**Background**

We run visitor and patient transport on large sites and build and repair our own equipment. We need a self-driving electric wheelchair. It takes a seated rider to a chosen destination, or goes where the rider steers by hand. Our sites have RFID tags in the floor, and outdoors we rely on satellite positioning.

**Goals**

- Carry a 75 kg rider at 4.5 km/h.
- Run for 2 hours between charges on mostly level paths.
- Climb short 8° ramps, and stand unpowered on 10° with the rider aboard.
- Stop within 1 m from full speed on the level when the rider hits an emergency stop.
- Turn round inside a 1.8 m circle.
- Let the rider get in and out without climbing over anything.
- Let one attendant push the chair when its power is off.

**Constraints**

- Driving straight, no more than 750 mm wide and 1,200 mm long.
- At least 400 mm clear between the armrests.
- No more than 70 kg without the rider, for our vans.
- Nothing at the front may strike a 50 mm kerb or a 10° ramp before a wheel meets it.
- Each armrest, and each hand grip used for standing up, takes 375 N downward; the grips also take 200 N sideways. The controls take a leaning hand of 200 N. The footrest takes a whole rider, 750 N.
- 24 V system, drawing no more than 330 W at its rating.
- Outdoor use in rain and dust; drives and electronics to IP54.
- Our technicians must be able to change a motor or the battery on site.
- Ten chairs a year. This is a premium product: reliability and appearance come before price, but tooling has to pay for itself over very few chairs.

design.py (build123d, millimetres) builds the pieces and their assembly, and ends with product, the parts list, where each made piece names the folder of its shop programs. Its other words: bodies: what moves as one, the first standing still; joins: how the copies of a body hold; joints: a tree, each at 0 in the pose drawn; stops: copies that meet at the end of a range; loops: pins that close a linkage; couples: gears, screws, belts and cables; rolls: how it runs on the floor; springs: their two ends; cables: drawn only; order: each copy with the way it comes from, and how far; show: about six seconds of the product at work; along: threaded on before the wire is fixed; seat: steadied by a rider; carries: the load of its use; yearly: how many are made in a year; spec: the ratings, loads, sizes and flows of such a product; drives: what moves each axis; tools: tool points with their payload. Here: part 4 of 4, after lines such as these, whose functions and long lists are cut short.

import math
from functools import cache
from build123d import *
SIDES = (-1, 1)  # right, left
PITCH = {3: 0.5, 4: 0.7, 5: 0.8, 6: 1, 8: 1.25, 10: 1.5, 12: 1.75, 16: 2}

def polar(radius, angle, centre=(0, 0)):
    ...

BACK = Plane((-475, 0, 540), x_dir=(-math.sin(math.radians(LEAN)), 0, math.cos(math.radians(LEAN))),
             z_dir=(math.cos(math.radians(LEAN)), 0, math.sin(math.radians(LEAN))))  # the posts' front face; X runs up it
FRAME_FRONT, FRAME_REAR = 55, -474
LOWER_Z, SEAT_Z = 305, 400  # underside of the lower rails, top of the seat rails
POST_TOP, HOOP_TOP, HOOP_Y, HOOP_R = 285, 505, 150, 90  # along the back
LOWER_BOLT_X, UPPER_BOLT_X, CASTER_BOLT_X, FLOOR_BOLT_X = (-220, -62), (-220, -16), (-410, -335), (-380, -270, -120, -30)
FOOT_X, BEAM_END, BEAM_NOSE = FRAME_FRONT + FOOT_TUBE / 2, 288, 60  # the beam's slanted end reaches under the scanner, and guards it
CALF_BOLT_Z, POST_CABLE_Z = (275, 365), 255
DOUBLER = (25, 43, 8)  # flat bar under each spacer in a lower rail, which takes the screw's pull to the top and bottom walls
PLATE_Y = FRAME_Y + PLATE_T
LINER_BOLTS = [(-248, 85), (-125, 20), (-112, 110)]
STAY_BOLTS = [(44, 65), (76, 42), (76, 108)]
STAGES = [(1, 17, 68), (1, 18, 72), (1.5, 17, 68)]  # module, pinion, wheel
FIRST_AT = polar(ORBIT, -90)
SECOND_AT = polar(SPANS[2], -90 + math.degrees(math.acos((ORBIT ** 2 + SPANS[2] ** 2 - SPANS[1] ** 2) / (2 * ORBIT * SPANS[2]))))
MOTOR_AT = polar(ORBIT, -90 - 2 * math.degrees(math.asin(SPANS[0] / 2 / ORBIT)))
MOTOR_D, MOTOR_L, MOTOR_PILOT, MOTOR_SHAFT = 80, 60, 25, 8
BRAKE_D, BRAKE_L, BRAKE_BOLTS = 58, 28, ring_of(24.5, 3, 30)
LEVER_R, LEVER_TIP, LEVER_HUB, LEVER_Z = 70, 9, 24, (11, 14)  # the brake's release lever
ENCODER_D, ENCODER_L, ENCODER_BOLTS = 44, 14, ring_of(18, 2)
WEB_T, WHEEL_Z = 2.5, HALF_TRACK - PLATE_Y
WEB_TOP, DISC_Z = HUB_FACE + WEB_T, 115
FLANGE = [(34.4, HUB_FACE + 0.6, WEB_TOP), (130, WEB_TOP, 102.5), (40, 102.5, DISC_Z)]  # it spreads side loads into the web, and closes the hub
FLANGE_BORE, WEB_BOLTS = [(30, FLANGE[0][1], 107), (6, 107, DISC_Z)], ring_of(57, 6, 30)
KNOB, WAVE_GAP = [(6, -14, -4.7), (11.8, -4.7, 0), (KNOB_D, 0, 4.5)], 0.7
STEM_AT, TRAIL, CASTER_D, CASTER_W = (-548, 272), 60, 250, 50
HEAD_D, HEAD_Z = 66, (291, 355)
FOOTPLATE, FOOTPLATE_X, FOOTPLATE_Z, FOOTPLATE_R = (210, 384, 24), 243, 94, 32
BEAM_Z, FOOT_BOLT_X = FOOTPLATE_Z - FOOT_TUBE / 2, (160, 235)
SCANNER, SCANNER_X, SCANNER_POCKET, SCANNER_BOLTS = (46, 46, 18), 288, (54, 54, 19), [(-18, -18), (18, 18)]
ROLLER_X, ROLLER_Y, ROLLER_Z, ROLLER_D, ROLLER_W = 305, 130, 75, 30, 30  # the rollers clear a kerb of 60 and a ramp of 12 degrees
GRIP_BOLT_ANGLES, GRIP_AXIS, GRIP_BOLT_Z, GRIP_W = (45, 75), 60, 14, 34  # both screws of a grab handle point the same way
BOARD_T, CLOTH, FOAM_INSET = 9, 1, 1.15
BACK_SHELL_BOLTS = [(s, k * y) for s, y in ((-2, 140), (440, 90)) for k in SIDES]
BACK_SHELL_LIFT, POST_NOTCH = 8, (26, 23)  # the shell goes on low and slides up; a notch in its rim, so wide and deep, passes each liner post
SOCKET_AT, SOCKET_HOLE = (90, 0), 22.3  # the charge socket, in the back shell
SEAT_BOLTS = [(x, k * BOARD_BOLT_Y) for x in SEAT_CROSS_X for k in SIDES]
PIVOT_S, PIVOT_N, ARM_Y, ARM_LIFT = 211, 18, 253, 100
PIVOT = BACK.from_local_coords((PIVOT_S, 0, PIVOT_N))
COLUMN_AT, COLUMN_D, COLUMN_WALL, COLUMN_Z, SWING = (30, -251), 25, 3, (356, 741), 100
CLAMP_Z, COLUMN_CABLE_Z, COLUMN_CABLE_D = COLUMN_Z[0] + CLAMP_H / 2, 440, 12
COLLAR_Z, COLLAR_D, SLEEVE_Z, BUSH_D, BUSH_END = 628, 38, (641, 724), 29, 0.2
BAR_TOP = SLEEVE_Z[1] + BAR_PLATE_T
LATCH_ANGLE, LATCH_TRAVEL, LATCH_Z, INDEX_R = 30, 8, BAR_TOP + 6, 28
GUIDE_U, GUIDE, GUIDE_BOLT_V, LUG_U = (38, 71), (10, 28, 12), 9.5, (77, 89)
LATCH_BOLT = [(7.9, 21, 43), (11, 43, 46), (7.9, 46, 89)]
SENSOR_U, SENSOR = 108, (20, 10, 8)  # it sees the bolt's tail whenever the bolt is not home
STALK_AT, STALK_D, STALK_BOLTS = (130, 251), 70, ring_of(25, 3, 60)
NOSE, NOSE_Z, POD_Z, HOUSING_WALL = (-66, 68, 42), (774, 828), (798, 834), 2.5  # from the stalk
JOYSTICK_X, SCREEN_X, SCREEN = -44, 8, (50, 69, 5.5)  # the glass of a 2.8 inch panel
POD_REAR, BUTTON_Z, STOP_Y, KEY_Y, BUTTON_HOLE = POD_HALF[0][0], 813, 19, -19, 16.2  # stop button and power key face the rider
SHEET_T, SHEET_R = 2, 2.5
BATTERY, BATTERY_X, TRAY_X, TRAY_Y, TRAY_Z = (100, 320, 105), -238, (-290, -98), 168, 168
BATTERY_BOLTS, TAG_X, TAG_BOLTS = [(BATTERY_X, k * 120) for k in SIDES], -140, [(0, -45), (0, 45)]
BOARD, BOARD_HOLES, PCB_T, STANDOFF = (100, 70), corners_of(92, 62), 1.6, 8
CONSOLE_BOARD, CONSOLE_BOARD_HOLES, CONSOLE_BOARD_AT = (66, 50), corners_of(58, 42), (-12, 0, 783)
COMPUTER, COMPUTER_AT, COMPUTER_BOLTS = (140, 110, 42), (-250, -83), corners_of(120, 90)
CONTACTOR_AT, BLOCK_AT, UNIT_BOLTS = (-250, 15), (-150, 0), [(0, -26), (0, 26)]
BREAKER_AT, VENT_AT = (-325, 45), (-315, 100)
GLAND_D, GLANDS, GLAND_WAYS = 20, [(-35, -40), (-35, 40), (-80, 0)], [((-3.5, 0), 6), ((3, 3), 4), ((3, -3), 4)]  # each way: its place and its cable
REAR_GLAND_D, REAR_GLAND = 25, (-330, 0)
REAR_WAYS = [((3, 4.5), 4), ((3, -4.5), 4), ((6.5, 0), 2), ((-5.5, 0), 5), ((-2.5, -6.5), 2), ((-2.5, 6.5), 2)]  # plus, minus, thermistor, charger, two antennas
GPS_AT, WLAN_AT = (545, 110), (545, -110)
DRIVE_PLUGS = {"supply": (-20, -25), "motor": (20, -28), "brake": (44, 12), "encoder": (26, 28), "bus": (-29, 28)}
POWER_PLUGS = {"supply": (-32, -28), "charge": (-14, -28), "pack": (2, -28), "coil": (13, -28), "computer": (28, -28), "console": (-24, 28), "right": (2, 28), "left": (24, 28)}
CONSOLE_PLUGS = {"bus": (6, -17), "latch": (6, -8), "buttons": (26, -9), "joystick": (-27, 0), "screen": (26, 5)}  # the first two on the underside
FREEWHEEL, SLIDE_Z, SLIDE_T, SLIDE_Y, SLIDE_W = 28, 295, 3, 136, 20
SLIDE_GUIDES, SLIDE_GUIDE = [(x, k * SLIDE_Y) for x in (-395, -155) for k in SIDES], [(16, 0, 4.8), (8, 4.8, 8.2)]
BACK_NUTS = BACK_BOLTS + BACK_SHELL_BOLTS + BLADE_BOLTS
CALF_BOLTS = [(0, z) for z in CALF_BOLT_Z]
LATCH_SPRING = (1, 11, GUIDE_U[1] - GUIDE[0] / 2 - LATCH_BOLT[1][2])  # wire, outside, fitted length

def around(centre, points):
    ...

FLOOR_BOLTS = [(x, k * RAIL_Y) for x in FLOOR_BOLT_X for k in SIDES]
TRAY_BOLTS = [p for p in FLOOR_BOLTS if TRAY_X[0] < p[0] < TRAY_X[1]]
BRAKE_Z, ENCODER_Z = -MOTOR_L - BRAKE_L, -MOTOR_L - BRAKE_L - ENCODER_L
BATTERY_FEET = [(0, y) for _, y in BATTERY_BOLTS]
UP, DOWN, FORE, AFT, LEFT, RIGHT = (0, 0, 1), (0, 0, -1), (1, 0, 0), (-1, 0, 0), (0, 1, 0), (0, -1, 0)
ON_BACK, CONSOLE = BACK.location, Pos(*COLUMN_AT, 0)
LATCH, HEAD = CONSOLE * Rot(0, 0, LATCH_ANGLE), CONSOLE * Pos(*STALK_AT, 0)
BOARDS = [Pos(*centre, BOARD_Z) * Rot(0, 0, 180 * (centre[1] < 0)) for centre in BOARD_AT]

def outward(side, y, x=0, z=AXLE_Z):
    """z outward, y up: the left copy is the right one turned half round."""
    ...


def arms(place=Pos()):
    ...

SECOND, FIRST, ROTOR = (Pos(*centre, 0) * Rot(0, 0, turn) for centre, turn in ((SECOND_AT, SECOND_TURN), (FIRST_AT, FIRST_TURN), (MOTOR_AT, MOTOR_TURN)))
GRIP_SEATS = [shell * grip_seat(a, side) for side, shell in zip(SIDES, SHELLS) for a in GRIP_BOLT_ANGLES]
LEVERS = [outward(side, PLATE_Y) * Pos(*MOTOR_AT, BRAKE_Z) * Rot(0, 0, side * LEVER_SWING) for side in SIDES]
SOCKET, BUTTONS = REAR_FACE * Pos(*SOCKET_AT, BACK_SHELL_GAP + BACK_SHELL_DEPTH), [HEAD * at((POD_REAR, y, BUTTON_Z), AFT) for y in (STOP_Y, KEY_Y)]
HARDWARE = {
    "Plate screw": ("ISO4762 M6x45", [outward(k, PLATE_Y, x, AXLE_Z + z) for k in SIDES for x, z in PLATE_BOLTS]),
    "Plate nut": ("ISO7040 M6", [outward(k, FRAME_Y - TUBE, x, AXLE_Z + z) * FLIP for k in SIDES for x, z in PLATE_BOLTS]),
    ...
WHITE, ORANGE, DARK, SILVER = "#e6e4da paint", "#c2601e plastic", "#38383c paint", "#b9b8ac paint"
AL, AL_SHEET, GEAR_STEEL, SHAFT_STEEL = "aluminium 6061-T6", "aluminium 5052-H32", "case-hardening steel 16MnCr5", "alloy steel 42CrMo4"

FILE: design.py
MADE = [
    (AL, DARK, "Right lower rail, Left lower rail, Right seat rail, Left seat rail, Right back post, Left back post, Cross tube, Axle tube, Rear tube, Foot post, Foot beam, "
               "Side plate, Right caster arm, Left caster arm, Rim, Pivot bracket, Armrest hub, Swivel sleeve, Crossbar, Gear case, Gear cover, Handle stay"),
    ("aluminium 6061-T4", DARK, "Back hoop, Loop handle"),  # bent cold, and used in this temper
    (AL, "black paint", "Footplate"),
    (AL, "aluminium", "Wheel hub, Wheel flange, Cap knob, Outer spacer, Column bracket, Column collar, Latch guide, Liner spacer, Rail spacer, Large rail spacer, "
                      "Post spacer, Beam spacer, Back shell spacer, Stay spacer, Handle spacer"),
    (AL, "red paint", "Freewheel slide"),
    ("aluminium 7075-T6", DARK, "Pivot pin"),
    (AL_SHEET, DARK, "Wheel web, Electronics tray, Battery tray, Calf plate"),
    (GEAR_STEEL, "steel", "Motor pinion, First pinion shaft, First gear, Second pinion shaft, Second gear, Final gear"),
    (SHAFT_STEEL, "zinc steel", "Stub axle, Caster stem, Latch bolt"),
    ("stainless steel 303", "stainless steel", "Inner spacer, Caster wheel spacer, Fork spacer, Roller pin, Slide guide"),
    ("stainless steel 304", "stainless steel", "Latch spring"),
    ("structural steel S355", "zinc steel", "Fork crown, Fork leg, Armrest tube, Column, Index disc"),
    ("mild steel S235", "black paint", "Roller bracket, Headrest blade"),
    ("acetal (POM)", "black plastic", "Anti tip roller, Armrest bush, Column bush, Thrust washer, Friction washer"),
    ("ABS", WHITE, "Right shell, Left shell, Back shell"),
    ("ABS", SILVER, "Wheel disc"),
    ("ABS", "#b85a1c paint", "Liner"),
    ("ABS", DARK, "Wheel cap"),
    ("ABS", "black plastic", "Electronics hood"),  # a flame-retardant sheet, UL 94 V-0
    ("PA12", DARK, "Head cap, Right cowl, Left cowl, Right grab handle, Left grab handle, Armrest tip, Crossbar cover, Latch ring, Console body"),
    ("PA12", "#d4d6d8 paint", "Console pod"),
    ("plywood", "plywood", "Seat board, Back board"),
    ("foam", "#e8dcb0 plastic", "Seat foam, Back foam"),
    ("foam", ORANGE, "Headrest, Calf pad, Armrest pad"),  # self-skinning polyurethane
    ("foam", "black rubber", "Hood gasket"),  # closed-cell EPDM
    ("fabric", ORANGE, "Seat cover, Back cover"),
    ("rubber EPDM", "black rubber", "Foot mat"),
    ("FR4", "green plastic", "Drive board, Power board, Console board"),
    (AL, "aluminium", "Rail doubler, Large rail doubler, Short rail spacer, Liner post"),
]


def thread(d, start, end, points=((0, 0),), male=False, pitch=None):
    return [{"male": male, "d": d, "pitch": pitch or PITCH[d], "from": [x, y, start], "to": [x, y, end]} for x, y in points]


def unit(name, finish, grams, threads=(), **more):
    return {"bought": name, "finish": finish, "grams": grams, **({"threads": threads} if threads else {}), **more}


def standard(catalogue):
    kind, finish, material = {"ISO8752": ("slotted spring pin", "blackened steel", "spring steel"), "ISO8734": ("hardened dowel pin", "steel", "bearing steel 100Cr6"),
                              "ISO7093": ("wide washer", "zinc steel", "mild steel S235")}.get(catalogue.split()[0], [None] * 3)
    return {"bought": f"{kind} {catalogue}", "finish": finish, "material": material} if kind else {"bought": catalogue}


MOTOR = "flat brushed DC motor 24 V 120 W 2750 rpm 0.42 N m with suppression capacitors"

# Both brakes give 275 to 310 N at the tyres: that holds chair and rider on 10 degrees (235 N), and stays under the 420 N that would lift the casters.
BRAKE = "spring-applied brake 24 V 6 W 0.6 N m with a latching release lever and its switch"
ENCODER, JOYSTICK = "optical encoder 512 lines 5 V", "two-axis Hall joystick 5 V, self-centring, output 0.5 to 4.5 V"
BOUGHT = {
    "Motor": unit(MOTOR, "black paint", 900, thread(3, -MOTOR_L, 7 - MOTOR_L, BRAKE_BOLTS)),
    "Motor rotor": unit(MOTOR, "copper", 450),
    "Brake lever": unit(BRAKE, "zinc steel", 18),
    "Brake": unit(BRAKE, "zinc steel", 320, thread(3, 0, 8, ENCODER_BOLTS)),
    "Brake disc": unit(BRAKE, "steel", 30),
    "Encoder": unit(ENCODER, "black plastic", 20),
    "Encoder wheel": unit(ENCODER, "aluminium", 3),
    "Shaft seal": unit("radial shaft seal 60 x 72 x 8", "black rubber", 18, material="rubber NBR"),
    "Key": unit("parallel key DIN 6885 A 4 x 4 x 8", "steel", 1),
    "Tyre": unit("solid polyurethane tyre 22 inch, 32-501", "#b06428 rubber", 800, material="rubber"),
    "Caster wheel": unit("caster wheel 250 x 50, polyurethane foam tyre on a nylon centre", "#2c2c2e rubber", 850, material="PA6"),
    "Stem circlip": unit("circlip for a bore DIN 472 35 x 1.5, zinc plated", "zinc steel", 4, material="spring steel", flexible=True),
    "Roller clip": {"bought": "DIN6799 7"},
    "Rivet nut": unit("flush rivet nut M5, aluminium", "aluminium", 1, thread(5, 0, 11)),
    "T nut": unit("pronged T-nut M6", "zinc steel", 4, thread(6, -8, 1.3)),
    "Battery": unit("NiMH battery pack 24 V 13 Ah with fuse, thermostat and thermistor", "#44484c plastic", 5400, thread(6, 0, 13, BATTERY_FEET)),
    "Navigation computer": unit("fanless computer 24 V 12 W with USB and fail-safe RS-485 ports, satellite receiver, gyro and wireless link", "aluminium", 650, thread(4, 0, 10, COMPUTER_BOLTS)),
    "Contactor": unit("DC contactor 24 V coil 2 W, 40 A", "black plastic", 130, thread(4, 0, 8, UNIT_BOLTS)),
    "Terminal block": unit("two-pole stud terminal block 60 A", "grey plastic", 70, thread(4, 0, 10, UNIT_BOLTS)),
    "Circuit breaker": unit("push-pull circuit breaker 30 A 32 V with a sealing boot", "black plastic", 30, thread(12, -SHEET_T, 9, male=True, pitch=1)),
    "Breaker nut": unit("panel nut M12 x 1", "chrome", 2, thread(12, 0, 3, pitch=1)),
    "Charge socket": unit("four-pin charge socket 24 V 5 A with inhibit and thermistor pins and a cap", "black plastic", 25, thread(22, -16, 0, male=True, pitch=1)),
    "Panel nut": unit("panel nut M22 x 1", "black plastic", 2, thread(22, 0, 3, pitch=1)),
    "Stop button nut": unit("panel nut M16 x 1", "black plastic", 1, thread(16, 0, 3, pitch=1)),
    "Emergency stop button": unit("emergency stop button 16 mm with a 30 mm head, latching, 24 V 3 A", "red plastic", 22, thread(16, -14, 0, male=True, pitch=1)),
    "Power key": unit("sealed push button 16 mm, momentary, 24 V 1 A", "stainless steel", 15, thread(16, -14, 0, male=True, pitch=1)),
    "Power key nut": unit("panel nut M16 x 1", "black plastic", 1, thread(16, 0, 3, pitch=1)),
    "Joystick": unit(JOYSTICK, "#c8c8c8 plastic", 25, thread(22, -16, 0, male=True, pitch=1)),
    "Joystick lever": unit(JOYSTICK, "#e0e0e0 plastic", 6),
    "Screen": unit("touch screen module 2.8 inch 5 V 0.5 W", "#1c2430 plastic", 35),
    "Latch sensor": unit("flat inductive proximity sensor 5 V, 4 mm, normally closed", "black plastic", 5),
    "Laser scanner": unit("low laser scanner 25 m in steps of 0.17 degrees, 5 V 1.5 W", "#1c2030 plastic", 50, thread(3, 0, 8, SCANNER_BOLTS)),
    "Tag reader": unit("RFID floor tag reader with antenna 5 V 1 W", "grey plastic", 140, thread(4, 0, 9, TAG_BOLTS)),
    "Satellite antenna": unit("active GPS helix antenna in a flat housing", "black plastic", 40),
    "Wireless antenna": unit("2.4 GHz adhesive antenna", "black plastic", 12),
    "Disc spring": unit("disc spring DIN 2093 C 31.5 x 16.3 x 0.8, 1.85 high, 600 N at 1.3", "blackened steel", 4, material="spring steel", flexible=True),
    "Column spring": unit("bearing disc spring 39.6 x 25.5 x 0.5, 1.3 high, 110 N at 0.7", "blackened steel", 3, material="spring steel", flexible=True),
    "Column grommet": unit("nylon snap bush for a 12 hole", "black plastic", 1, material="PA6"),
    "Post plug": unit("ribbed plug for 35 x 25 x 3 tube", "black plastic", 5, material="HDPE"),
    "Tube plug": unit("ribbed plug for 25 x 25 x 2 tube", "black plastic", 4, material="HDPE"),
    "Rail plug": unit("ribbed plug for 50 x 25 x 2 tube", "black plastic", 7, material="HDPE"),
    "Post grommet": unit("rubber grommet for a 13 hole", "black rubber", 1, material="rubber EPDM"),
    "Cable gland": unit("cable gland M20 x 1.5 with a slit insert for three cables", "black plastic", 12, thread(GLAND_D, -9, 0, male=True, pitch=1.5), material="PA6"),
    "Gland nut": unit("gland nut M20 x 1.5", "black plastic", 2, thread(GLAND_D, 0, 3, pitch=1.5), material="PA6"),
    "Rear gland": unit("cable gland M25 x 1.5 with a slit insert for six cables", "black plastic", 18, thread(REAR_GLAND_D, -9, 0, male=True, pitch=1.5), material="PA6"),
    "Rear gland nut": unit("gland nut M25 x 1.5", "black plastic", 3, thread(REAR_GLAND_D, 0, 3, pitch=1.5), material="PA6"),
    "Vent": unit("self-adhesive pressure vent 19 mm", "white plastic", 0.2),
    **{f"{use} bearing {part}": {"bought": f"BEARING {number}"} for use, number in (("Shaft", 6900), ("Hub", 6003), ("Stem", 6003), ("Caster", 608)) for part in ("inner", "outer")},
    **{name: standard(catalogue) for name, (catalogue, _) in HARDWARE.items()},
}
PIECES = {name: {"folder": name.lower().replace(" ", "_"), "material": material, "finish": finish} for material, finish, names in MADE for name in names.split(", ")} | BOUGHT
PIECES["Cap knob"]["threads"] = thread(6, KNOB[0][1], KNOB[0][2], male=True)
PIECES["Wheel flange"]["threads"] = thread(6, FLANGE_BORE[1][1], DISC_Z) + thread(5, *FLANGE[1][1:], WEB_BOLTS)


def nth(name, *numbers):
    return [f"{name}-{n}" for n in numbers]


def every(name):
    return nth(name, *range(1, len(HARDWARE[name][1]) + 1))


PER_SIDE = {"Key": 2, "Shaft bearing inner": 4, "Shaft bearing outer": 4, "Hub bearing inner": 2, "Hub bearing outer": 2, "Stem bearing inner": 2, "Stem bearing outer": 2,
            "Caster bearing inner": 2, "Caster bearing outer": 2, "Fork spacer": 2, "Fork leg": 2, "Liner spacer": len(LINER_BOLTS), "Rail spacer": len(UPPER_BOLT_X), "Large rail spacer": 2,
            "Short rail spacer": len(LOWER_BOLT_X), "Rail doubler": len(LOWER_BOLT_X), "Large rail doubler": len(CASTER_BOLT_X),
            "Post spacer": 2, "Rail plug": 2, "Stay spacer": len(STAY_BOLTS), "Handle spacer": 2, "Roller clip": 2, "Inner spacer": 2, "Outer spacer": 2,
            **{name: len(places) // 2 for name, (_, places) in HARDWARE.items()}}


def on_side(side, *names):
    """The copies of these pieces that belong to one side; a name with a number, ("Key", 1), picks one of that side's."""
    found = []
    for name in names:
        name, picks = (name[0], name[1:]) if isinstance(name, tuple) else (name, None)
        count = PER_SIDE.get(name, 1)
        found += nth(name, *[count * (side > 0) + n for n in picks or range(1, count + 1)])
    return found


def put(names, way=None, travel=60, **more):
    return {"put": [names] if isinstance(names, str) else names, **({"from": list(way), "travel": travel} if way else {}), **more}


def group(name, *steps):
    return {"group": name, "steps": list(steps)}


def point(frame, x=0, y=0, z=0):
    return [round(v, 3) for v in (frame * Pos(x, y, z)).position]


bodies, joins, joints, couples, loops, stops, motors, order = {"frame": []}, [], [], [], [], [], [], {}
BACK_OUT, BACK_IN, BACK_UP = tuple(BACK.z_dir), tuple(-BACK.z_dir), tuple(BACK.x_dir)
ALONG_GRIP = (math.cos(math.radians(GRIP_AXIS)), 0, math.sin(math.radians(GRIP_AXIS)))
RATIOS = [wheel / pinion for _, pinion, wheel in STAGES]

for side, hand in zip(SIDES, ("right", "left")):
    own = lambda *names: on_side(side, *names)
    one = lambda name: on_side(side, name)[0]
    bearing = lambda use, *picks: own((f"{use} bearing inner", *picks), (f"{use} bearing outer", *picks))
    out, inward, drive = (0, side, 0), (0, -side, 0), outward(side, PLATE_Y)
    rail, upper_rail, post, arm, shell, handle = (f"{hand.title()} {name}-1" for name in ("lower rail", "seat rail", "back post", "caster arm", "shell", "grab handle"))
    stem_at = [STEM_AT[0], side * STEM_AT[1], HEAD_Z[0]]
    keyways = [tuple(Vector(point(drive * shaft, 1)) - Vector(point(drive * shaft))) for shaft in (FIRST, SECOND, ROTOR)]

    bodies |= {
        f"{hand} wheel": own("Wheel hub", "Final gear", "Gear screw, thread lock", "Hub bearing outer", ("Outer spacer", 1), "Wheel web", "Rim", "Tyre", "Wheel flange",
                             "Wheel screw, thread lock", "Web screw, thread lock", "Wheel disc", "Wheel cap", "Knob wave washer", "Cap knob"),
        f"{hand} second shaft": own("Second pinion shaft", "Second gear", ("Key", 2), ("Shaft bearing inner", 3, 4)),
        f"{hand} first shaft": own("First pinion shaft", "First gear", ("Key", 1), ("Shaft bearing inner", 1, 2)),
        f"{hand} rotor": own("Motor rotor", "Motor pinion", "Pinion pin", "Brake disc", "Encoder wheel"),
        f"{hand} brake lever": own("Brake lever"),
        f"{hand} fork": own("Caster stem", "Fork crown", "Fork leg", "Crown nut, thread lock", "Stem bearing inner", ("Inner spacer", 2), "Stem washer", "Stem nut, thread lock", "Caster axle bolt",
                            "Caster axle nut, thread lock", "Caster bearing inner", "Caster wheel spacer", "Fork spacer", "Right cowl", "Left cowl", "Cowl screw, thread lock"),
        f"{hand} caster wheel": own("Caster wheel", "Caster bearing outer"),
        f"{hand} roller": own("Anti tip roller"),
        f"{hand} armrest": own("Armrest hub", "Armrest bush", "Armrest tube", "Armrest pin", "Armrest pad", "Armrest tip"),
    }
    joints += [{"name": f"{hand} {name}", "type": "hinge", "on": "frame", "moves": f"{hand} {name}", "at": point(drive, *centre, z), "axis": LEFT}
               for name, centre, z in (("wheel", (0, 0), WHEEL_Z), ("second shaft", SECOND_AT, 30), ("first shaft", FIRST_AT, 30), ("rotor", MOTOR_AT, -30))]
    joints += [
        {"name": f"{hand} caster swivel", "type": "hinge", "on": "frame", "moves": f"{hand} fork", "at": stem_at, "axis": UP},
        {"name": f"{hand} caster wheel", "type": "hinge", "on": f"{hand} fork", "moves": f"{hand} caster wheel", "at": [stem_at[0] + TRAIL, stem_at[1], CASTER_D / 2], "axis": LEFT},
        {"name": f"{hand} roller", "type": "hinge", "on": "frame", "moves": f"{hand} roller", "at": [ROLLER_X, side * ROLLER_Y, ROLLER_Z], "axis": LEFT},
        {"name": f"{hand} brake lever", "type": "hinge", "on": "frame", "moves": f"{hand} brake lever", "at": point(LEVERS[side > 0], z=sum(LEVER_Z) / 2), "axis": LEFT},
        {"name": f"{hand} armrest", "type": "hinge", "on": "frame", "moves": f"{hand} armrest", "at": [PIVOT.X, side * ARM_Y, PIVOT.Z], "axis": RIGHT, "range": [0, ARM_LIFT],
         "holds_by": own("Friction washer", "Armrest hub")},
    ]
    loops.append({"between": ["freewheel", f"{hand} brake lever"], "type": "slot", "at": point(LEVERS[side > 0], 0, LEVER_R, sum(LEVER_Z) / 2), "axis": LEFT, "along": UP})
    stops += [{"joint": f"{hand} armrest", "at": end, "between": own("Armrest hub", "Armrest stop pin")} for end in (0, ARM_LIFT)]
    couples += [{"follows": f"{hand} {fast}", "drive": f"{hand} {slow}", "ratio": -ratio, "between": own(*gears)} for fast, slow, ratio, gears in (
        ("second shaft", "wheel", RATIOS[2], ("Second pinion shaft", "Final gear")),
        ("first shaft", "second shaft", RATIOS[1], ("First pinion shaft", "Second gear")),
        ("rotor", "first shaft", RATIOS[0], ("Motor pinion", "First gear")))]
    # 0.42 N m x 64 x 0.88; the peak is at 11 A, to which the drive board holds the current in the motor's lead; 2750 rpm / 64 is 4.5 km/h
    motors.append({"joint": f"{hand} wheel", "by": own("Motor", "Motor rotor"), "rated": 23, "peak": 40, "speed": 258, "brake": True})

    pressed = [("Motor pinion", "Pinion pin"), ("Motor rotor", "Pinion pin"), ("Motor rotor", "Brake disc"), ("Motor rotor", "Encoder wheel"), ("First pinion shaft", "First gear"),
               ("Second pinion shaft", "Second gear"), ("Gear cover", "Shaft seal"), ("Gear case", "Case dowel"),
               ("First pinion shaft", ("Shaft bearing inner", 1, 2)), ("Second pinion shaft", ("Shaft bearing inner", 3, 4)),
               ("Wheel hub", "Hub bearing outer"), ("Caster wheel", "Caster bearing outer"), ("Rim", "Tyre"), ("Pivot bracket", "Armrest stop pin"), ("Armrest hub", "Armrest bush"),
               ("Armrest hub", "Armrest pin")]
    joins += [[one(host), copy, "press"] for host, guest in pressed for copy in own(guest)]
    joins += [[tube, plug, "press"] for tube, plug in zip((upper_rail, post, rail, rail), own("Tube plug", "Post plug", "Rail plug"))]
    joins += [[arm, copy, "press"] for copy in own("Stem bearing outer")] + [[shell, copy, "glue"] for copy in own("Handle spacer")]
    joins += [[rail, copy, "glue"] for copy in own("Rail doubler", "Large rail doubler")]  # set on a drift and bonded through the spacer's hole, so that each stays when its screw is out
    joins += [[arm, one("Stem circlip"), "snap"], [*own("Liner", "Liner post"), "glue"]]
    joins += [[one("Fork crown"), leg, "weld"] for leg in own("Fork leg")]  # TIG, on the outside corners
    joins += [[*own("Wheel web", "Rim"), "weld"], [shell, one("Liner"), "glue"], [arm, one("Head cap"), "glue"],  # the cap lies in a silicone bead, and is prised off
              [*own("Armrest tube", "Armrest pad"), "glue"], [*own("Armrest tube", "Armrest tip"), "glue"]]
    joins += [[a, b, "weld"] for a, others in ((rail, ["Axle tube-1", "Rear tube-1", post]), (upper_rail, [*nth("Cross tube", 1, 2), post]), (post, nth("Cross tube", 3, 4))) for b in others]  # TIG

    order[hand, "doublers"] = [*[put(copy, FORE, FRAME_FRONT - x + DOUBLER[0]) for copy, x in zip(own("Rail doubler"), LOWER_BOLT_X)],
                               *[put(copy, AFT, x - FRAME_REAR + DOUBLER[0]) for copy, x in zip(own("Large rail doubler"), CASTER_BOLT_X)][::-1]]
    order[hand, "plate"] = [*[put(plug, way, 20) for plug, way in zip(own("Tube plug", "Post plug", "Rail plug"), (FORE, BACK_UP, FORE, AFT))],
                            put(own("Rail spacer", "Short rail spacer", "Large rail spacer", "Post spacer"), inward, 40), put(own("Side plate"), out), put(own("Plate screw"), out), put(own("Plate nut"), inward, 20)]
    order[hand, "drive"] = [
        group(f"{hand} motor", put(own("Motor", "Motor rotor")), put(own("Motor pinion"), out, 30), put(own("Pinion pin"), keyways[2], 20),
              put(own("Brake", "Brake disc", "Brake lever"), inward), put(own("Brake screw, thread lock"), inward, 40), put(own("Encoder", "Encoder wheel"), inward, 30), put(own("Encoder screw"), inward, 30)),
        *[group(f"{hand} {name.lower()} shaft", put(own(f"{name} pinion shaft")), put(own(("Key", n)), keyways[n - 1], 10), put(own(f"{name} gear"), inward, 40),
                put(bearing("Shaft", 2 * n - 1), inward, 20), put(bearing("Shaft", 2 * n), out, 20))  # pressed by their inner rings
          for n, name in ((1, "First"), (2, "Second"))],
        group(f"{hand} gear train", put(f"@{hand} first shaft"), put(f"@{hand} second shaft", tuple((Vector(point(drive * SECOND)) - Vector(point(drive * FIRST))).normalized()), 40)),
        group(f"{hand} hub", put(own("Wheel hub")), put(bearing("Hub", 1), out), put(own(("Outer spacer", 1)), out), put(own(("Inner spacer", 1)), out), put(bearing("Hub", 2), out, 20),
              put(own("Final gear"), inward, 20), put(own("Gear screw, thread lock"), inward, 30)),
        group(f"{hand} cover", put(own("Gear cover")), put(own("Shaft seal"), out, 20)),
        # the gears run in grease; flange sealant lies under the cover, the motor and the axle's collar
        group(f"{hand} hub drive", put(own("Gear case")), put(own("Case dowel"), out, 20), put(own("Stub axle"), out, 90), put(f"@{hand} gear train", out), put(f"@{hand} hub", out, 80),
              put(own("Hub washer"), out, 20), put(own("Hub nut, thread lock"), out, 20), put(f"@{hand} cover", out), put(own("Cover screw, thread lock"), out, 30)),
        put(f"@{hand} hub drive", out, 120), put(own("Torque screw, thread lock"), inward, 200), put(own("Axle washer"), inward, 200), put(own("Axle nut"), inward, 200),
        put(f"@{hand} motor", path=[[0, -side * 35, 0], [0, 0, -150]]), put(own("Motor screw, thread lock"), inward, 114)]
    order[hand, "roller"] = [
        put(own("Roller bracket"), DOWN, 20), put(own("Roller screw, thread lock"), DOWN, 40), put(own("Anti tip roller"), DOWN, 40), put(own("Roller pin"), out, 50),
        put(own(("Roller clip", 1)), AFT, 15), put(own(("Roller clip", 2)), FORE, 15)]
    order[hand, "caster"] = [
        group(f"{hand} caster wheel", put(own("Caster wheel")), put(bearing("Caster", 1), RIGHT, 20), put(own("Caster wheel spacer"), LEFT, 50), put(bearing("Caster", 2), LEFT, 20),
              put(own(("Fork spacer", 1)), RIGHT, 20), put(own(("Fork spacer", 2)), LEFT, 20)),
        group(f"{hand} fork", put(own("Fork crown")), put(own(("Fork leg", 1)), RIGHT, 20), put(own(("Fork leg", 2)), LEFT, 20),
              put(own("Caster stem"), UP, 20), put(own("Crown nut, thread lock"), DOWN, 20), put(f"@{hand} caster wheel", DOWN, 150),
              put(own("Caster axle bolt"), RIGHT, 80), put(own("Caster axle nut, thread lock"), LEFT, 20),
              put(own("Right cowl"), RIGHT), put(own("Left cowl"), LEFT), put(own(("Cowl screw, thread lock", 1, 2)), RIGHT, 20), put(own(("Cowl screw, thread lock", 3, 4)), LEFT, 20)),
        group(f"{hand} caster", put(arm), put(bearing("Stem", 2), DOWN), put(own(("Outer spacer", 2)), DOWN), put(own(("Inner spacer", 2)), DOWN), put(bearing("Stem", 1), DOWN, 20),
              put(own("Stem circlip"), DOWN, 20), put(f"@{hand} fork", DOWN, 80), put(own("Stem washer"), UP, 30), put(own("Stem nut, thread lock"), UP, 30), put(own("Head cap"), UP, 20)),
        put(f"@{hand} caster", out), put(own("Caster arm screw"), out), put(own("Caster arm nut"), inward, 20),
        put(own("Pivot bracket"), out), put(own("Bracket screw, thread lock"), inward, 45), put(own("Armrest stop pin"), out, 40)]
    order[hand, "side"] = [
        group(f"{hand} liner", put(own("Liner")), put(own("Liner post"), out, 40)),
        group(f"{hand} side", put(shell), put(f"@{hand} liner", inward, 20), put(own("Handle stay"), path=[[-100 * v for v in ALONG_GRIP], [0, side * 100, 0]]),
              put(own("Handle spacer"), ALONG_GRIP, 20), put(handle, ALONG_GRIP), put(own("Handle washer"), ALONG_GRIP, 25), put(own("Handle screw, thread lock"), ALONG_GRIP)),
        put(own("Liner spacer", "Stay spacer"), out, 30), put(f"@{hand} side", out, 150), put(own("Stay screw, thread lock"), out), put(own("Liner washer"), out, 10), put(own("Liner screw"), out),
        put(own("Liner post screw, thread lock"), inward, 45)]
    order[hand, "wheel"] = [
        group(f"{hand} wheel", put(own("Rim")), put(own("Wheel web"), out), put(own("Tyre"), in_place="opened"),  # the tyre is stretched over the rim
              put(own("Wheel flange"), out, 30), put(own("Web screw, thread lock"), inward, 20)),
        put(f"@{hand} wheel", out, 80), put(own("Wheel screw, thread lock"), out, 30), put(own("Wheel disc"), out, 30),
        put(own("Wheel cap"), out, 20), put(own("Knob wave washer"), out, 10), put(own("Cap knob"), out, 20),
        group(f"{hand} armrest", put(own("Armrest hub")), put(own("Armrest bush"), RIGHT, 40), put(own("Armrest tube"), FORE), put(own("Armrest pin"), out, 40),
              put(own("Armrest pad"), FORE, 420), put(own("Armrest tip"), FORE, 30)),
        put(own("Friction washer"), out, 20), put(f"@{hand} armrest", out), put(own("Disc spring"), out, 20), put(own("Pivot pin"), out, 70), put(own("Pivot screw, thread lock"), out, 80)]


def both(stage):
    return order["right", stage] + order["left", stage]


ALONG_LATCH = (*polar(1, LATCH_ANGLE), 0)
SEAT_NUTS, BACK_T_NUTS = nth("T nut", *range(1, len(SEAT_BOLTS) + 1)), nth("T nut", *range(len(SEAT_BOLTS) + 1, len(SEAT_BOLTS) + len(BACK_NUTS) + 1))
RIVET_NUTS, SHELL_SPACERS = nth("Rivet nut", *range(1, len(FLOOR_BOLTS + CALF_BOLTS) + 1)), nth("Back shell spacer", *range(1, len(BACK_SHELL_BOLTS) + 1))
TRAY_SCREWS = [[copy for copy, p in zip(every("Tray screw, thread lock"), FLOOR_BOLTS) if (p in TRAY_BOLTS) == shared] for shared in (False, True)]

bodies["console"] = ["Column bush-1", *nth("Latch guide", 1, 2), *nth("Loop handle", 1, 2), "Panel nut-2",
                     *[f"{name}-1" for name in ("Swivel sleeve", "Crossbar", "Crossbar cover", "Latch spring", "Latch sensor", "Console body", "Console pod", "Console board", "Screen",
                                                "Joystick", "Emergency stop button", "Stop button nut", "Power key", "Power key nut")],
                     *[copy for name in ("Sleeve screw, thread lock", "Swivel stop pin", "Guide screw, thread lock", "Sensor screw", "Crossbar insert", "Crossbar screw", "Stalk insert", "Stalk screw",
                                         "Console board insert", "Console board screw", "Pod insert", "Pod screw", "Loop screw") for copy in every(name)]]
bodies["latch"], bodies["joystick"], bodies["freewheel"] = ["Latch bolt-1", "Latch ring-1", "Latch pin-1"], ["Joystick lever-1"], ["Freewheel slide-1"]
joints += [
    {"name": "freewheel", "type": "slide", "on": "frame", "moves": "freewheel", "at": [*SLIDE_GUIDES[0], SLIDE_Z + SLIDE_T / 2], "axis": AFT, "range": [0, FREEWHEEL],
     "holds_by": ["Brake lever-1", "Brake-1"]},
    {"name": "console", "type": "hinge", "on": "frame", "moves": "console", "at": point(CONSOLE, z=sum(SLEEVE_Z) / 2), "axis": DOWN, "range": [0, SWING], "after": {"latch": LATCH_TRAVEL},
     "holds_by": ["Latch bolt-1", "Index disc-1"]},  # when shut; when open, the column springs' friction holds it
    {"name": "latch", "type": "slide", "on": "console", "moves": "latch", "at": point(LATCH, GUIDE_U[0], 0, LATCH_Z), "axis": ALONG_LATCH, "range": [0, LATCH_TRAVEL]},
    {"name": "joystick", "type": "ball", "on": "console", "moves": "joystick", "at": point(HEAD, JOYSTICK_X, 0, POD_Z[1] - 4), "axis": UP,
     "range": [-18, 18], "holds_by": "hand"},  # a sprung gimbal, which centres itself and has no turn about its lever
]
stops += [{"joint": "freewheel", "at": end, "between": ["Freewheel slide-1", "Slide guide-1"]} for end in (0, FREEWHEEL)]
stops += [{"joint": "console", "at": end, "between": ["Swivel stop pin-1", "Index disc-1"]} for end in (0, SWING)]
stops += [{"joint": "latch", "at": 0, "between": ["Latch bolt-1", "Latch guide-1"]}, {"joint": "latch", "at": LATCH_TRAVEL, "between": ["Latch ring-1", "Crossbar-1"]}]
joins += [[a, b, "weld"] for a, b in (("Foot post-1", "Cross tube-1"), ("Foot post-1", "Axle tube-1"), ("Foot post-1", "Foot beam-1"), ("Back hoop-1", "Cross tube-4"), ("Column-1", "Index disc-1"))]
joins += [[host, copy, "press"] for host, guests in (
    ("Seat board-1", SEAT_NUTS), ("Back board-1", BACK_T_NUTS), ("Electronics tray-1", every("Standoff") + every("Hood nut") + every("Slide nut")),
    ("Swivel sleeve-1", ["Column bush-1"]), ("Crossbar-1", ["Swivel stop pin-1"]),
    ("Latch bolt-1", ["Latch pin-1"]), ("Column bracket-1", ["Column pin-1"]), ("Column-1", ["Column pin-1", "Column grommet-1"]),
    ("Crossbar cover-1", every("Crossbar insert")), ("Console body-1", every("Stalk insert") + every("Console board insert") + every("Pod insert"))) for copy in guests]
joins += [[host, copy, "crimp"] for host, copy in zip(["Right lower rail-1", "Left lower rail-1"] * len(FLOOR_BOLT_X) + ["Foot post-1"] * len(CALF_BOLTS), RIVET_NUTS)]
joins += [[f"{a}-1", f"{b}-1", "glue"] for a, b in (
    ("Seat board", "Seat foam"), ("Seat foam", "Seat cover"), ("Back board", "Back foam"), ("Back foam", "Back cover"), ("Headrest blade", "Headrest"), ("Calf plate", "Calf pad"),
    ("Footplate", "Foot mat"), ("Console pod", "Screen"), ("Back board", "Satellite antenna"), ("Back board", "Wireless antenna"),
    ("Electronics tray", "Hood gasket"), ("Electronics tray", "Vent"))]
joins += [["Back shell-1", copy, "glue"] for copy in SHELL_SPACERS]

ORDER = [
    put("Left lower rail-1"), put("Left back post-1", UP), put("Left seat rail-1", FORE), put(["Axle tube-1", "Rear tube-1", *nth("Cross tube", 1, 2, 3, 4)], RIGHT),
    put("Right lower rail-1", RIGHT), put("Right back post-1", RIGHT), put("Right seat rail-1", RIGHT), put("Foot post-1", FORE), put("Foot beam-1", FORE), put("Back hoop-1", BACK_UP),
    *both("doublers"), put(RIVET_NUTS[:len(FLOOR_BOLTS)], DOWN, 20), put(RIVET_NUTS[len(FLOOR_BOLTS):], FORE, 20), put("Post grommet-1", AFT, 15),
    *both("plate"), *both("caster"),
    group("footplate", put("Footplate-1"), put("Laser scanner-1", DOWN, 30), put(every("Scanner screw"), UP, 20), put("Foot mat-1", UP, 10), *both("roller")),
    put("@footplate", UP, 80), put(nth("Beam spacer", 1, 2), DOWN, 40), put(every("Footplate washer"), DOWN, 10), put(every("Footplate screw, thread lock"), DOWN),
    put("Calf plate-1", FORE), put(every("Calf screw, thread lock"), FORE, 20), put("Calf pad-1", FORE),
    group("electronics", put("Electronics tray-1"), put(every("Standoff"), DOWN, 15), put(every("Hood nut") + every("Slide nut"), UP, 10),
          put(["Hood gasket-1", "Vent-1", "Rear gland-1", *nth("Cable gland", 1, 2, 3)], UP, 20), put(["Rear gland nut-1", *nth("Gland nut", 1, 2, 3)], DOWN, 15),
          put(["Drive board-1", "Drive board-2", "Power board-1", "Navigation computer-1", "Contactor-1", "Terminal block-1", "Circuit breaker-1"], UP), put(every("Board screw"), UP, 20),
          put(every("Unit screw, thread lock"), DOWN, 20), put("Breaker nut-1", DOWN, 30),
          put("Electronics hood-1", UP, 90), put(every("Hood washer"), UP, 10), put(every("Hood screw, nylon patch"), UP, 20),
          put(nth("Slide guide", 1, 2, 3, 4), DOWN, 10), put("Freewheel slide-1", DOWN, 30), put(every("Slide washer"), DOWN, 10), put(every("Slide screw, thread lock"), DOWN, 20)),
    put("@electronics", DOWN, 300), put(TRAY_SCREWS[0], DOWN, 20), *both("drive"),
    group("battery tray", put("Battery tray-1"), put("Tag reader-1", DOWN, 20), put(every("Tag reader screw"), UP, 20)),
    put("@battery tray", DOWN, 200), put(TRAY_SCREWS[1], DOWN, 20), put("Battery-1", AFT, 400), put(every("Battery screw"), DOWN, 20),
    group("back", put("Back board-1"), put(BACK_T_NUTS, BACK_OUT, 15), put("Back foam-1", BACK_OUT), put("Back cover-1", BACK_OUT, 80),
          put(["Headrest blade-1", "Satellite antenna-1", "Wireless antenna-1"], BACK_IN, 20), put(every("Blade screw, thread lock"), BACK_IN, 20), put("Headrest-1", BACK_UP, 100)),
    put("@back", BACK_OUT, 100), put(every("Back screw, thread lock"), BACK_IN, 45),
    group("seat", put("Seat board-1"), put(SEAT_NUTS, UP, 15), put("Seat foam-1", UP), put("Seat cover-1", UP, 150)),
    put("@seat", FORE, 600), put(every("Seat screw, thread lock"), DOWN, 260),
    put("Column bracket-1", RIGHT), put(every("Column bracket screw, thread lock"), RIGHT, 60), *both("side"),
    group("back shell", put("Back shell-1"), put(SHELL_SPACERS, BACK_OUT, 50), put("Charge socket-1", BACK_IN, 30), put("Panel nut-1", BACK_OUT, 50)),
    put("@back shell", path=[[-BACK_SHELL_LIFT * v for v in BACK_UP], [80 * v for v in BACK_IN]]), put(every("Back shell washer"), BACK_IN, 10), put(every("Back shell screw"), BACK_IN, 70),
    group("latch", put("Latch bolt-1"), put("Latch guide-1", [-v for v in ALONG_LATCH], 30), put("Latch spring-1", ALONG_LATCH, 50), put("Latch guide-2", ALONG_LATCH, 30)),
    group("crossbar", put("Swivel sleeve-1"), put("Column bush-1", UP, 100), put("Crossbar-1", UP, 20), put(every("Sleeve screw, thread lock"), UP, 25), put("Swivel stop pin-1", UP, 20),
          put("Latch ring-1", DOWN, 30), put("@latch", path=[[-14 * v for v in ALONG_LATCH], [0, 0, 30]]), put(every("Guide screw, thread lock"), UP, 30), put("Latch pin-1", UP, 20),
          put("Latch sensor-1", UP, 20), put(every("Sensor screw"), UP, 20)),
    group("column", put("Column-1"), put("Index disc-1", UP, 20), put("Thrust washer-2", DOWN, 400), put("@crossbar", DOWN, 400), put("Thrust washer-1", DOWN, 300),
          put("Column spring-1", DOWN, 300), put("Column spring-2", DOWN, 300), put("Column collar-1", DOWN, 300),
          *[put(copy, (*polar(1, a), 0), 15) for copy, a in zip(every("Collar screw, thread lock"), (0, 120))]),
    put("@column", UP, 300), put("Column pin-1", RIGHT), put("Column grommet-1", AFT, 10),
    group("crossbar cover", put("Crossbar cover-1"), put(every("Crossbar insert"), DOWN, 20)),
    put("@crossbar cover", UP), put(every("Crossbar screw"), DOWN, 25),
    group("pod", put("Console pod-1"), put(["Emergency stop button-1", "Power key-1"], AFT, 40), put(["Stop button nut-1", "Power key nut-1"], path=[[32, 0, 0], [0, 0, -40]]),
          put("Screen-1", DOWN, 40), put(["Joystick-1", "Joystick lever-1"], UP, 40), put("Panel nut-2", DOWN, 40),
          put("Loop handle-1", RIGHT), put("Loop handle-2", LEFT), put(every("Loop screw"), DOWN, 25)),
    group("console", put("Console body-1"), put(every("Stalk insert"), DOWN, 15), put(every("Console board insert") + every("Pod insert"), UP, 60), put("Console board-1", UP),
          put(every("Console board screw"), UP), put("@pod", UP), put(every("Pod screw"), UP, 20)),
    put("@console", UP), put(every("Stalk screw"), DOWN, 25),
    *both("wheel"),
]


def run(d, *corners, body="frame"):
    """The points of a cable along straights that meet at the corners, each bend a little over three diameters in radius."""
    corners = [Vector(c) for c in corners]
    ways = [(b - a).normalized() for a, b in zip(corners, corners[1:])]
    stations = [(corners[0], ways[0])]
    for corner, before, after in zip(corners[1:], ways, ways[1:]):
        reach = 3.3 * d * math.tan(math.radians(before.get_angle(after)) / 2)
        stations += [(corner - before * reach, before), (corner + after * reach, after)]
    return [[body, [round(v, 2) for v in p], [round(v, 4) for v in way]] for p, way in stations + [(corners[-1], ways[-1])]]


def cable(d, colour, *corners, body="frame"):
    return {"d": d, "finish": f"{colour} rubber", "through": run(d, *corners, body=body)}


def over(p, z):
    return (p[0], p[1], z)


def arch(d, colour, start, end, z, *between):
    """Up from one terminal, across under the seat, and down onto another."""
    return cable(d, colour, start, over(start, z), *[over(p, z) for p in between], over(end, z), end)


def plugs(board, places, z=PCB_T):
    return {name: point(board, *place, z) for name, place in places.items()}


DRIVERS, POWER = [plugs(board, DRIVE_PLUGS) for board in BOARDS[:2]], plugs(BOARDS[2], POWER_PLUGS)
KEYPAD, KEYPAD_UNDER = (plugs(HEAD * Pos(CONSOLE_BOARD_AT), CONSOLE_PLUGS, z) for z in (PCB_T, 0))
BREAKER_IN, BREAKER_OUT = (over(p, LOWER_Z + 34) for p in around(BREAKER_AT, [(-9, 0), (9, 0)]))
CONTACTOR_IN, CONTACTOR_OUT = (over(p, LOWER_Z + 50) for p in around(CONTACTOR_AT, [(-9, 0), (9, 0)]))
MINUS_STUDS, PLUS_STUDS = ([over(p, LOWER_Z + 28) for p in around(BLOCK_AT, [(x, -13), (x, 13)])] for x in (11, -11))
BATTERY_PLUG = (BATTERY_X - BATTERY[0] / 2 - 16, 0, TRAY_Z + SHEET_T + 85)
PLUS_WAY, MINUS_WAY, HEAT_WAY, CHARGE_WAY, *ANTENNA_WAYS = around(REAR_GLAND, [place for place, _ in REAR_WAYS])
*MOTOR_WAYS, (CONSOLE_WAY, SCANNER_WAY, TAG_WAY) = (around(gland, [place for place, _ in GLAND_WAYS]) for gland in GLANDS)
PORT_FRONT, PORT_SIDE, PORT_Z = COMPUTER_AT[0] + COMPUTER[0] / 2, COMPUTER_AT[1] + COMPUTER[1] / 2, LOWER_Z + 20
LOOM_Z, UNDER_PLATE_Z, DROP_X, STALK_Y = 372, 258, -437, COLUMN_AT[1] + STALK_AT[1]
SCANNER_LEAD = (SCANNER_X - 17, 17, FOOTPLATE_Z + SCANNER_POCKET[2] - SCANNER[2])


def from_pack(way, lower=0):
    """The corners of a lead from the battery's plug to below its way in the gland."""
    return [(BATTERY_PLUG[0], way[1], BATTERY_PLUG[2] - lower), over(way, BATTERY_PLUG[2] - lower)]


def down_the_back(y, way, z):
    """The corners of a lead from inside the back shell, ahead of the rear tube and under the tray, to below its way in the gland."""
    return [point(ON_BACK, -120, y, -33), (DROP_X, -y, 366), (DROP_X, -y, z), over(way, z)]


# Rails. Battery: NiMH pack, 24 V, 30 A through its fuse and the circuit breaker, which also isolates it for service and storage.
#   Drive: 24 V, 23 A peak, from the breaker through the contactor and the terminal block to both drive boards.
#   Logic: 24 V, 1.3 A, from the breaker to the power board (2 A fuse), whose main switch feeds the computer, the console and the stop loop.
#   Charge: 4 A from the socket through the power board's 5 A fuse and the breaker; the pack's thermistor goes the same way to the charger, which ends the charge by it.
#   5 V: a 1 A converter on each board; the computer's USB ports feed the scanner (0.3 A) and the tag reader (0.2 A). 12 V for the gates: a regulator on each drive board.
# Each motor (6 A, 11 A peak): the H-bridge of its drive board, with a shunt in its lead, 2 x 1.5 mm2. Each encoder: that board's counter inputs.
# Each brake (0.25 A): the stop loop and the power board's low-side switch, by two cores of the bus cable and through the drive board.
# Each release lever's switch: two cores of the brake's cable; in freewheel it shuts that board's gate drivers off.
# Stop button: in series with the contactor's coil and both brakes, through two cores of the console cable.
# Power key: one core of that cable; it closes the main switch, which the power board then holds until the next press, a long idle or a low pack.
# Joystick, screen and latch sensor: the console board. Charge inhibit pin: the power board. Antennas: coax to the computer. Boards and computer talk over RS-485.
# Leads that only the 30 A fuse guards are 2.5 mm2 or more. A lead of several cores is drawn as one cable, and ties, at the holes meant for them, are left out
CABLES = [
    cable(4, "red", *from_pack(PLUS_WAY), over(PLUS_WAY, 362), over(BREAKER_IN, 362), BREAKER_IN),
    cable(4, "black", *from_pack(MINUS_WAY), over(MINUS_WAY, 368), (-290, -14, 368), over(MINUS_STUDS[0], 368), MINUS_STUDS[0]),
    cable(2, "grey", *from_pack(HEAT_WAY, 5), over(HEAT_WAY, 346), (-290, 55, 346), (POWER["pack"][0] - 20, 55, 346), over(POWER["pack"], 346), POWER["pack"]),
    cable(5, "black", point(ON_BACK, SOCKET_AT[0] - 11, 0, -33), *down_the_back(0, CHARGE_WAY, 279), over(CHARGE_WAY, 354), (-295, 28, 354), over(POWER["charge"], 354), POWER["charge"]),
    arch(4, "red", BREAKER_OUT, CONTACTOR_IN, LOOM_Z), arch(4, "red", CONTACTOR_OUT, PLUS_STUDS[1], LOOM_Z),
    arch(3, "red", CONTACTOR_IN, POWER["supply"], 367), arch(3, "black", MINUS_STUDS[1], POWER["supply"], 362),
    arch(3, "grey", POWER["coil"], (CONTACTOR_AT[0] + 12, CONTACTOR_AT[1] + 24, LOWER_Z + 8), 338),
    cable(4, "grey", POWER["computer"], over(POWER["computer"], 352), (POWER["computer"][0], 25, 352), (POWER["computer"][0], -5, PORT_Z), (POWER["computer"][0], PORT_SIDE, PORT_Z)),
    cable(4, "black", SCANNER_LEAD, over(SCANNER_LEAD, BEAM_Z), (FOOT_X + 2, SCANNER_LEAD[1], BEAM_Z), (FOOT_X + 2, SCANNER_LEAD[1], 190), (FOOT_X + 2, 0, 225), (FOOT_X + 2, 0, POST_CABLE_Z),
          (30, 0, POST_CABLE_Z), over(SCANNER_WAY, POST_CABLE_Z), over(SCANNER_WAY, 350), (-50, -14, 350), (-80, -50, 350), (-115, -50, 350), (-150, -50, PORT_Z), (PORT_FRONT, -50, PORT_Z)),
    cable(4, "grey", (TAG_X + 40, TAG_WAY[1], TRAY_Z - 9), over(TAG_WAY, TRAY_Z - 9), over(TAG_WAY, 343), (-105, -60, 343), (-145, -60, PORT_Z), (PORT_FRONT, -60, PORT_Z)),
    {"d": 6, "finish": "black rubber", "through":
        run(6, POWER["console"], over(POWER["console"], LOOM_Z), over(CONSOLE_WAY, LOOM_Z), over(CONSOLE_WAY, UNDER_PLATE_Z), (CONSOLE_WAY[0], COLUMN_AT[1], UNDER_PLATE_Z),
            (CONSOLE_WAY[0], COLUMN_AT[1], COLUMN_CABLE_Z - 2.3), over(COLUMN_AT, COLUMN_CABLE_Z - 2.3), over(COLUMN_AT, 480))
        + run(6, over(COLUMN_AT, 720), over(COLUMN_AT, 754), point(CONSOLE, 25, 50, 754), point(CONSOLE, 60, 110, 741), point(CONSOLE, 108, 170, 741),
              (KEYPAD_UNDER["bus"][0] + 3, STALK_Y - 55, 741), over(KEYPAD_UNDER["bus"], 741), KEYPAD_UNDER["bus"], body="console")},
    cable(2.5, "grey", point(LATCH, SENSOR_U, SENSOR[1] / 2, BAR_TOP + 3), point(LATCH, SENSOR_U, 45, BAR_TOP + 3), point(CONSOLE, 112, 165, BAR_TOP + 3),
          (KEYPAD_UNDER["latch"][0] + 6, STALK_Y - 55, BAR_TOP + 3), over(KEYPAD_UNDER["latch"], BAR_TOP + 3), KEYPAD_UNDER["latch"], body="console"),
    *[cable(3, colour, KEYPAD["buttons"], over(KEYPAD["buttons"], BUTTON_Z), point(button, z=-70), point(button, z=-30), body="console") for colour, button in zip(("yellow", "grey"), BUTTONS)],
    cable(3, "grey", KEYPAD["joystick"], over(KEYPAD["joystick"], POD_Z[1] - 26), body="console"),
    cable(3, "grey", KEYPAD["screen"], over(KEYPAD["screen"], NOSE_Z[1] - 3), body="console"),
]
for (s, y), way, port, (half, height) in zip((GPS_AT, WLAN_AT), ANTENNA_WAYS, (-308, -296), ((20, 7), (12, 3))):
    behind, beside = [point(ON_BACK, u, y, n) for u, n in ((s - half, -height), (s - half - 7, -height), (HOOP_TOP + 6, -33))], math.copysign(18, way[1])
    CABLES.append(cable(2, "black", *behind, *down_the_back(y, way, 286), over(way, 338), (-322, beside, 338), (port, beside, 338), (port, PORT_SIDE, 338)))

for side, hand, driver, ways in zip(SIDES, ("right", "left"), DRIVERS, MOTOR_WAYS):
    drive = outward(side, PLATE_Y)
    CABLES += [arch(3, colour, studs[side > 0], driver["supply"], z) for colour, studs, z in (("red", PLUS_STUDS, 358), ("black", MINUS_STUDS, 352))]
    CABLES.append(arch(4, "grey", POWER[hand], driver["bus"], 376 if side < 0 else 345))
    for hole, (name, d, z, (radius, angle), face) in zip(ways, (("motor", 6, 354, (36.5, 140), -MOTOR_L), ("brake", 4, 361, (25.5, 210), BRAKE_Z), ("encoder", 4, 367, (8, 270), ENCODER_Z))):
        end = point(drive, *polar(radius, angle, MOTOR_AT), face)
        CABLES.append(cable(d, "black", driver[name], over(driver[name], z), over(hole, z), over(hole, end[2]), (end[0], side * 82, end[2]), end))


product = {
    "name": "Self-driving robotic wheelchair",
    "yearly": 10,
    "pieces": PIECES,
    "bodies": bodies,
    "joins": joins,
    "joints": joints,
    "stops": stops,
    "couples": couples,
    "loops": loops,
    "drives": motors,
    "springs": [{"copy": "Latch spring-1", "from": ["latch", point(LATCH, LATCH_BOLT[1][2], 0, LATCH_Z)], "to": ["console", point(LATCH, LATCH_BOLT[1][2] + LATCH_SPRING[2], 0, LATCH_Z)]}],
    "rolls": {"along": FORE, "wheels": [["right wheel", "Tyre-1"], ["left wheel", "Tyre-2"], ["right caster wheel", "Caster wheel-1"], ["left caster wheel", "Caster wheel-2"]]},
    "cables": CABLES,
    "order": ORDER,
    "tools": [{"on": "Seat board-1", "at": [-200, 0, SEAT_Z + BOARD_T], "payload_kg": 75}],
    "carries": [{"on": ["Seat board-1"], "newtons": 750}, {"on": ["Footplate-1"], "newtons": 750}],  # a rider who steps on the footplate rocks the empty chair onto its anti-tip rollers
    "seat": "Seat cover-1",
    "spec": {"size": [1000, 672, 1200], "grams": 63000, "volts": 24, "watts": 330, "run_hours": 2, "use": "vehicle, outdoor",
             "loads": [{"on": "Armrest tube-1", "newtons": 375, "way": DOWN, "at": point(arms()[0], 400)},  # half the rider
                       {"on": "Crossbar-1", "newtons": 200, "way": DOWN, "at": point(HEAD, z=BAR_TOP)},
                       *[{"on": "Handle stay-2", "newtons": newtons, "way": way, "at": point(GRIP_SEATS[2])} for newtons, way in ((375, DOWN), (200, LEFT))]]},  # on a grab handle
    "show": [
        {"move": {"latch": LATCH_TRAVEL}, "seconds": 0.3},
        {"move": {"console": SWING, "left armrest": 90}, "seconds": 1},
        {"move": {"right armrest": 90, "freewheel": FREEWHEEL}, "seconds": 0.6},
        {"move": {"right armrest": 0, "freewheel": 0}, "seconds": 0.6},
        {"move": {"console": 0, "left armrest": 0}, "seconds": 1},
        {"move": {"latch": 0}, "seconds": 0.3},
        {"move": {"joystick.tilt": 15, "right caster swivel": 180, "left caster swivel": -180, "roll": 150}, "seconds": 0.9},
        {"move": {"roll": 1000}, "seconds": 2},
    ],
}
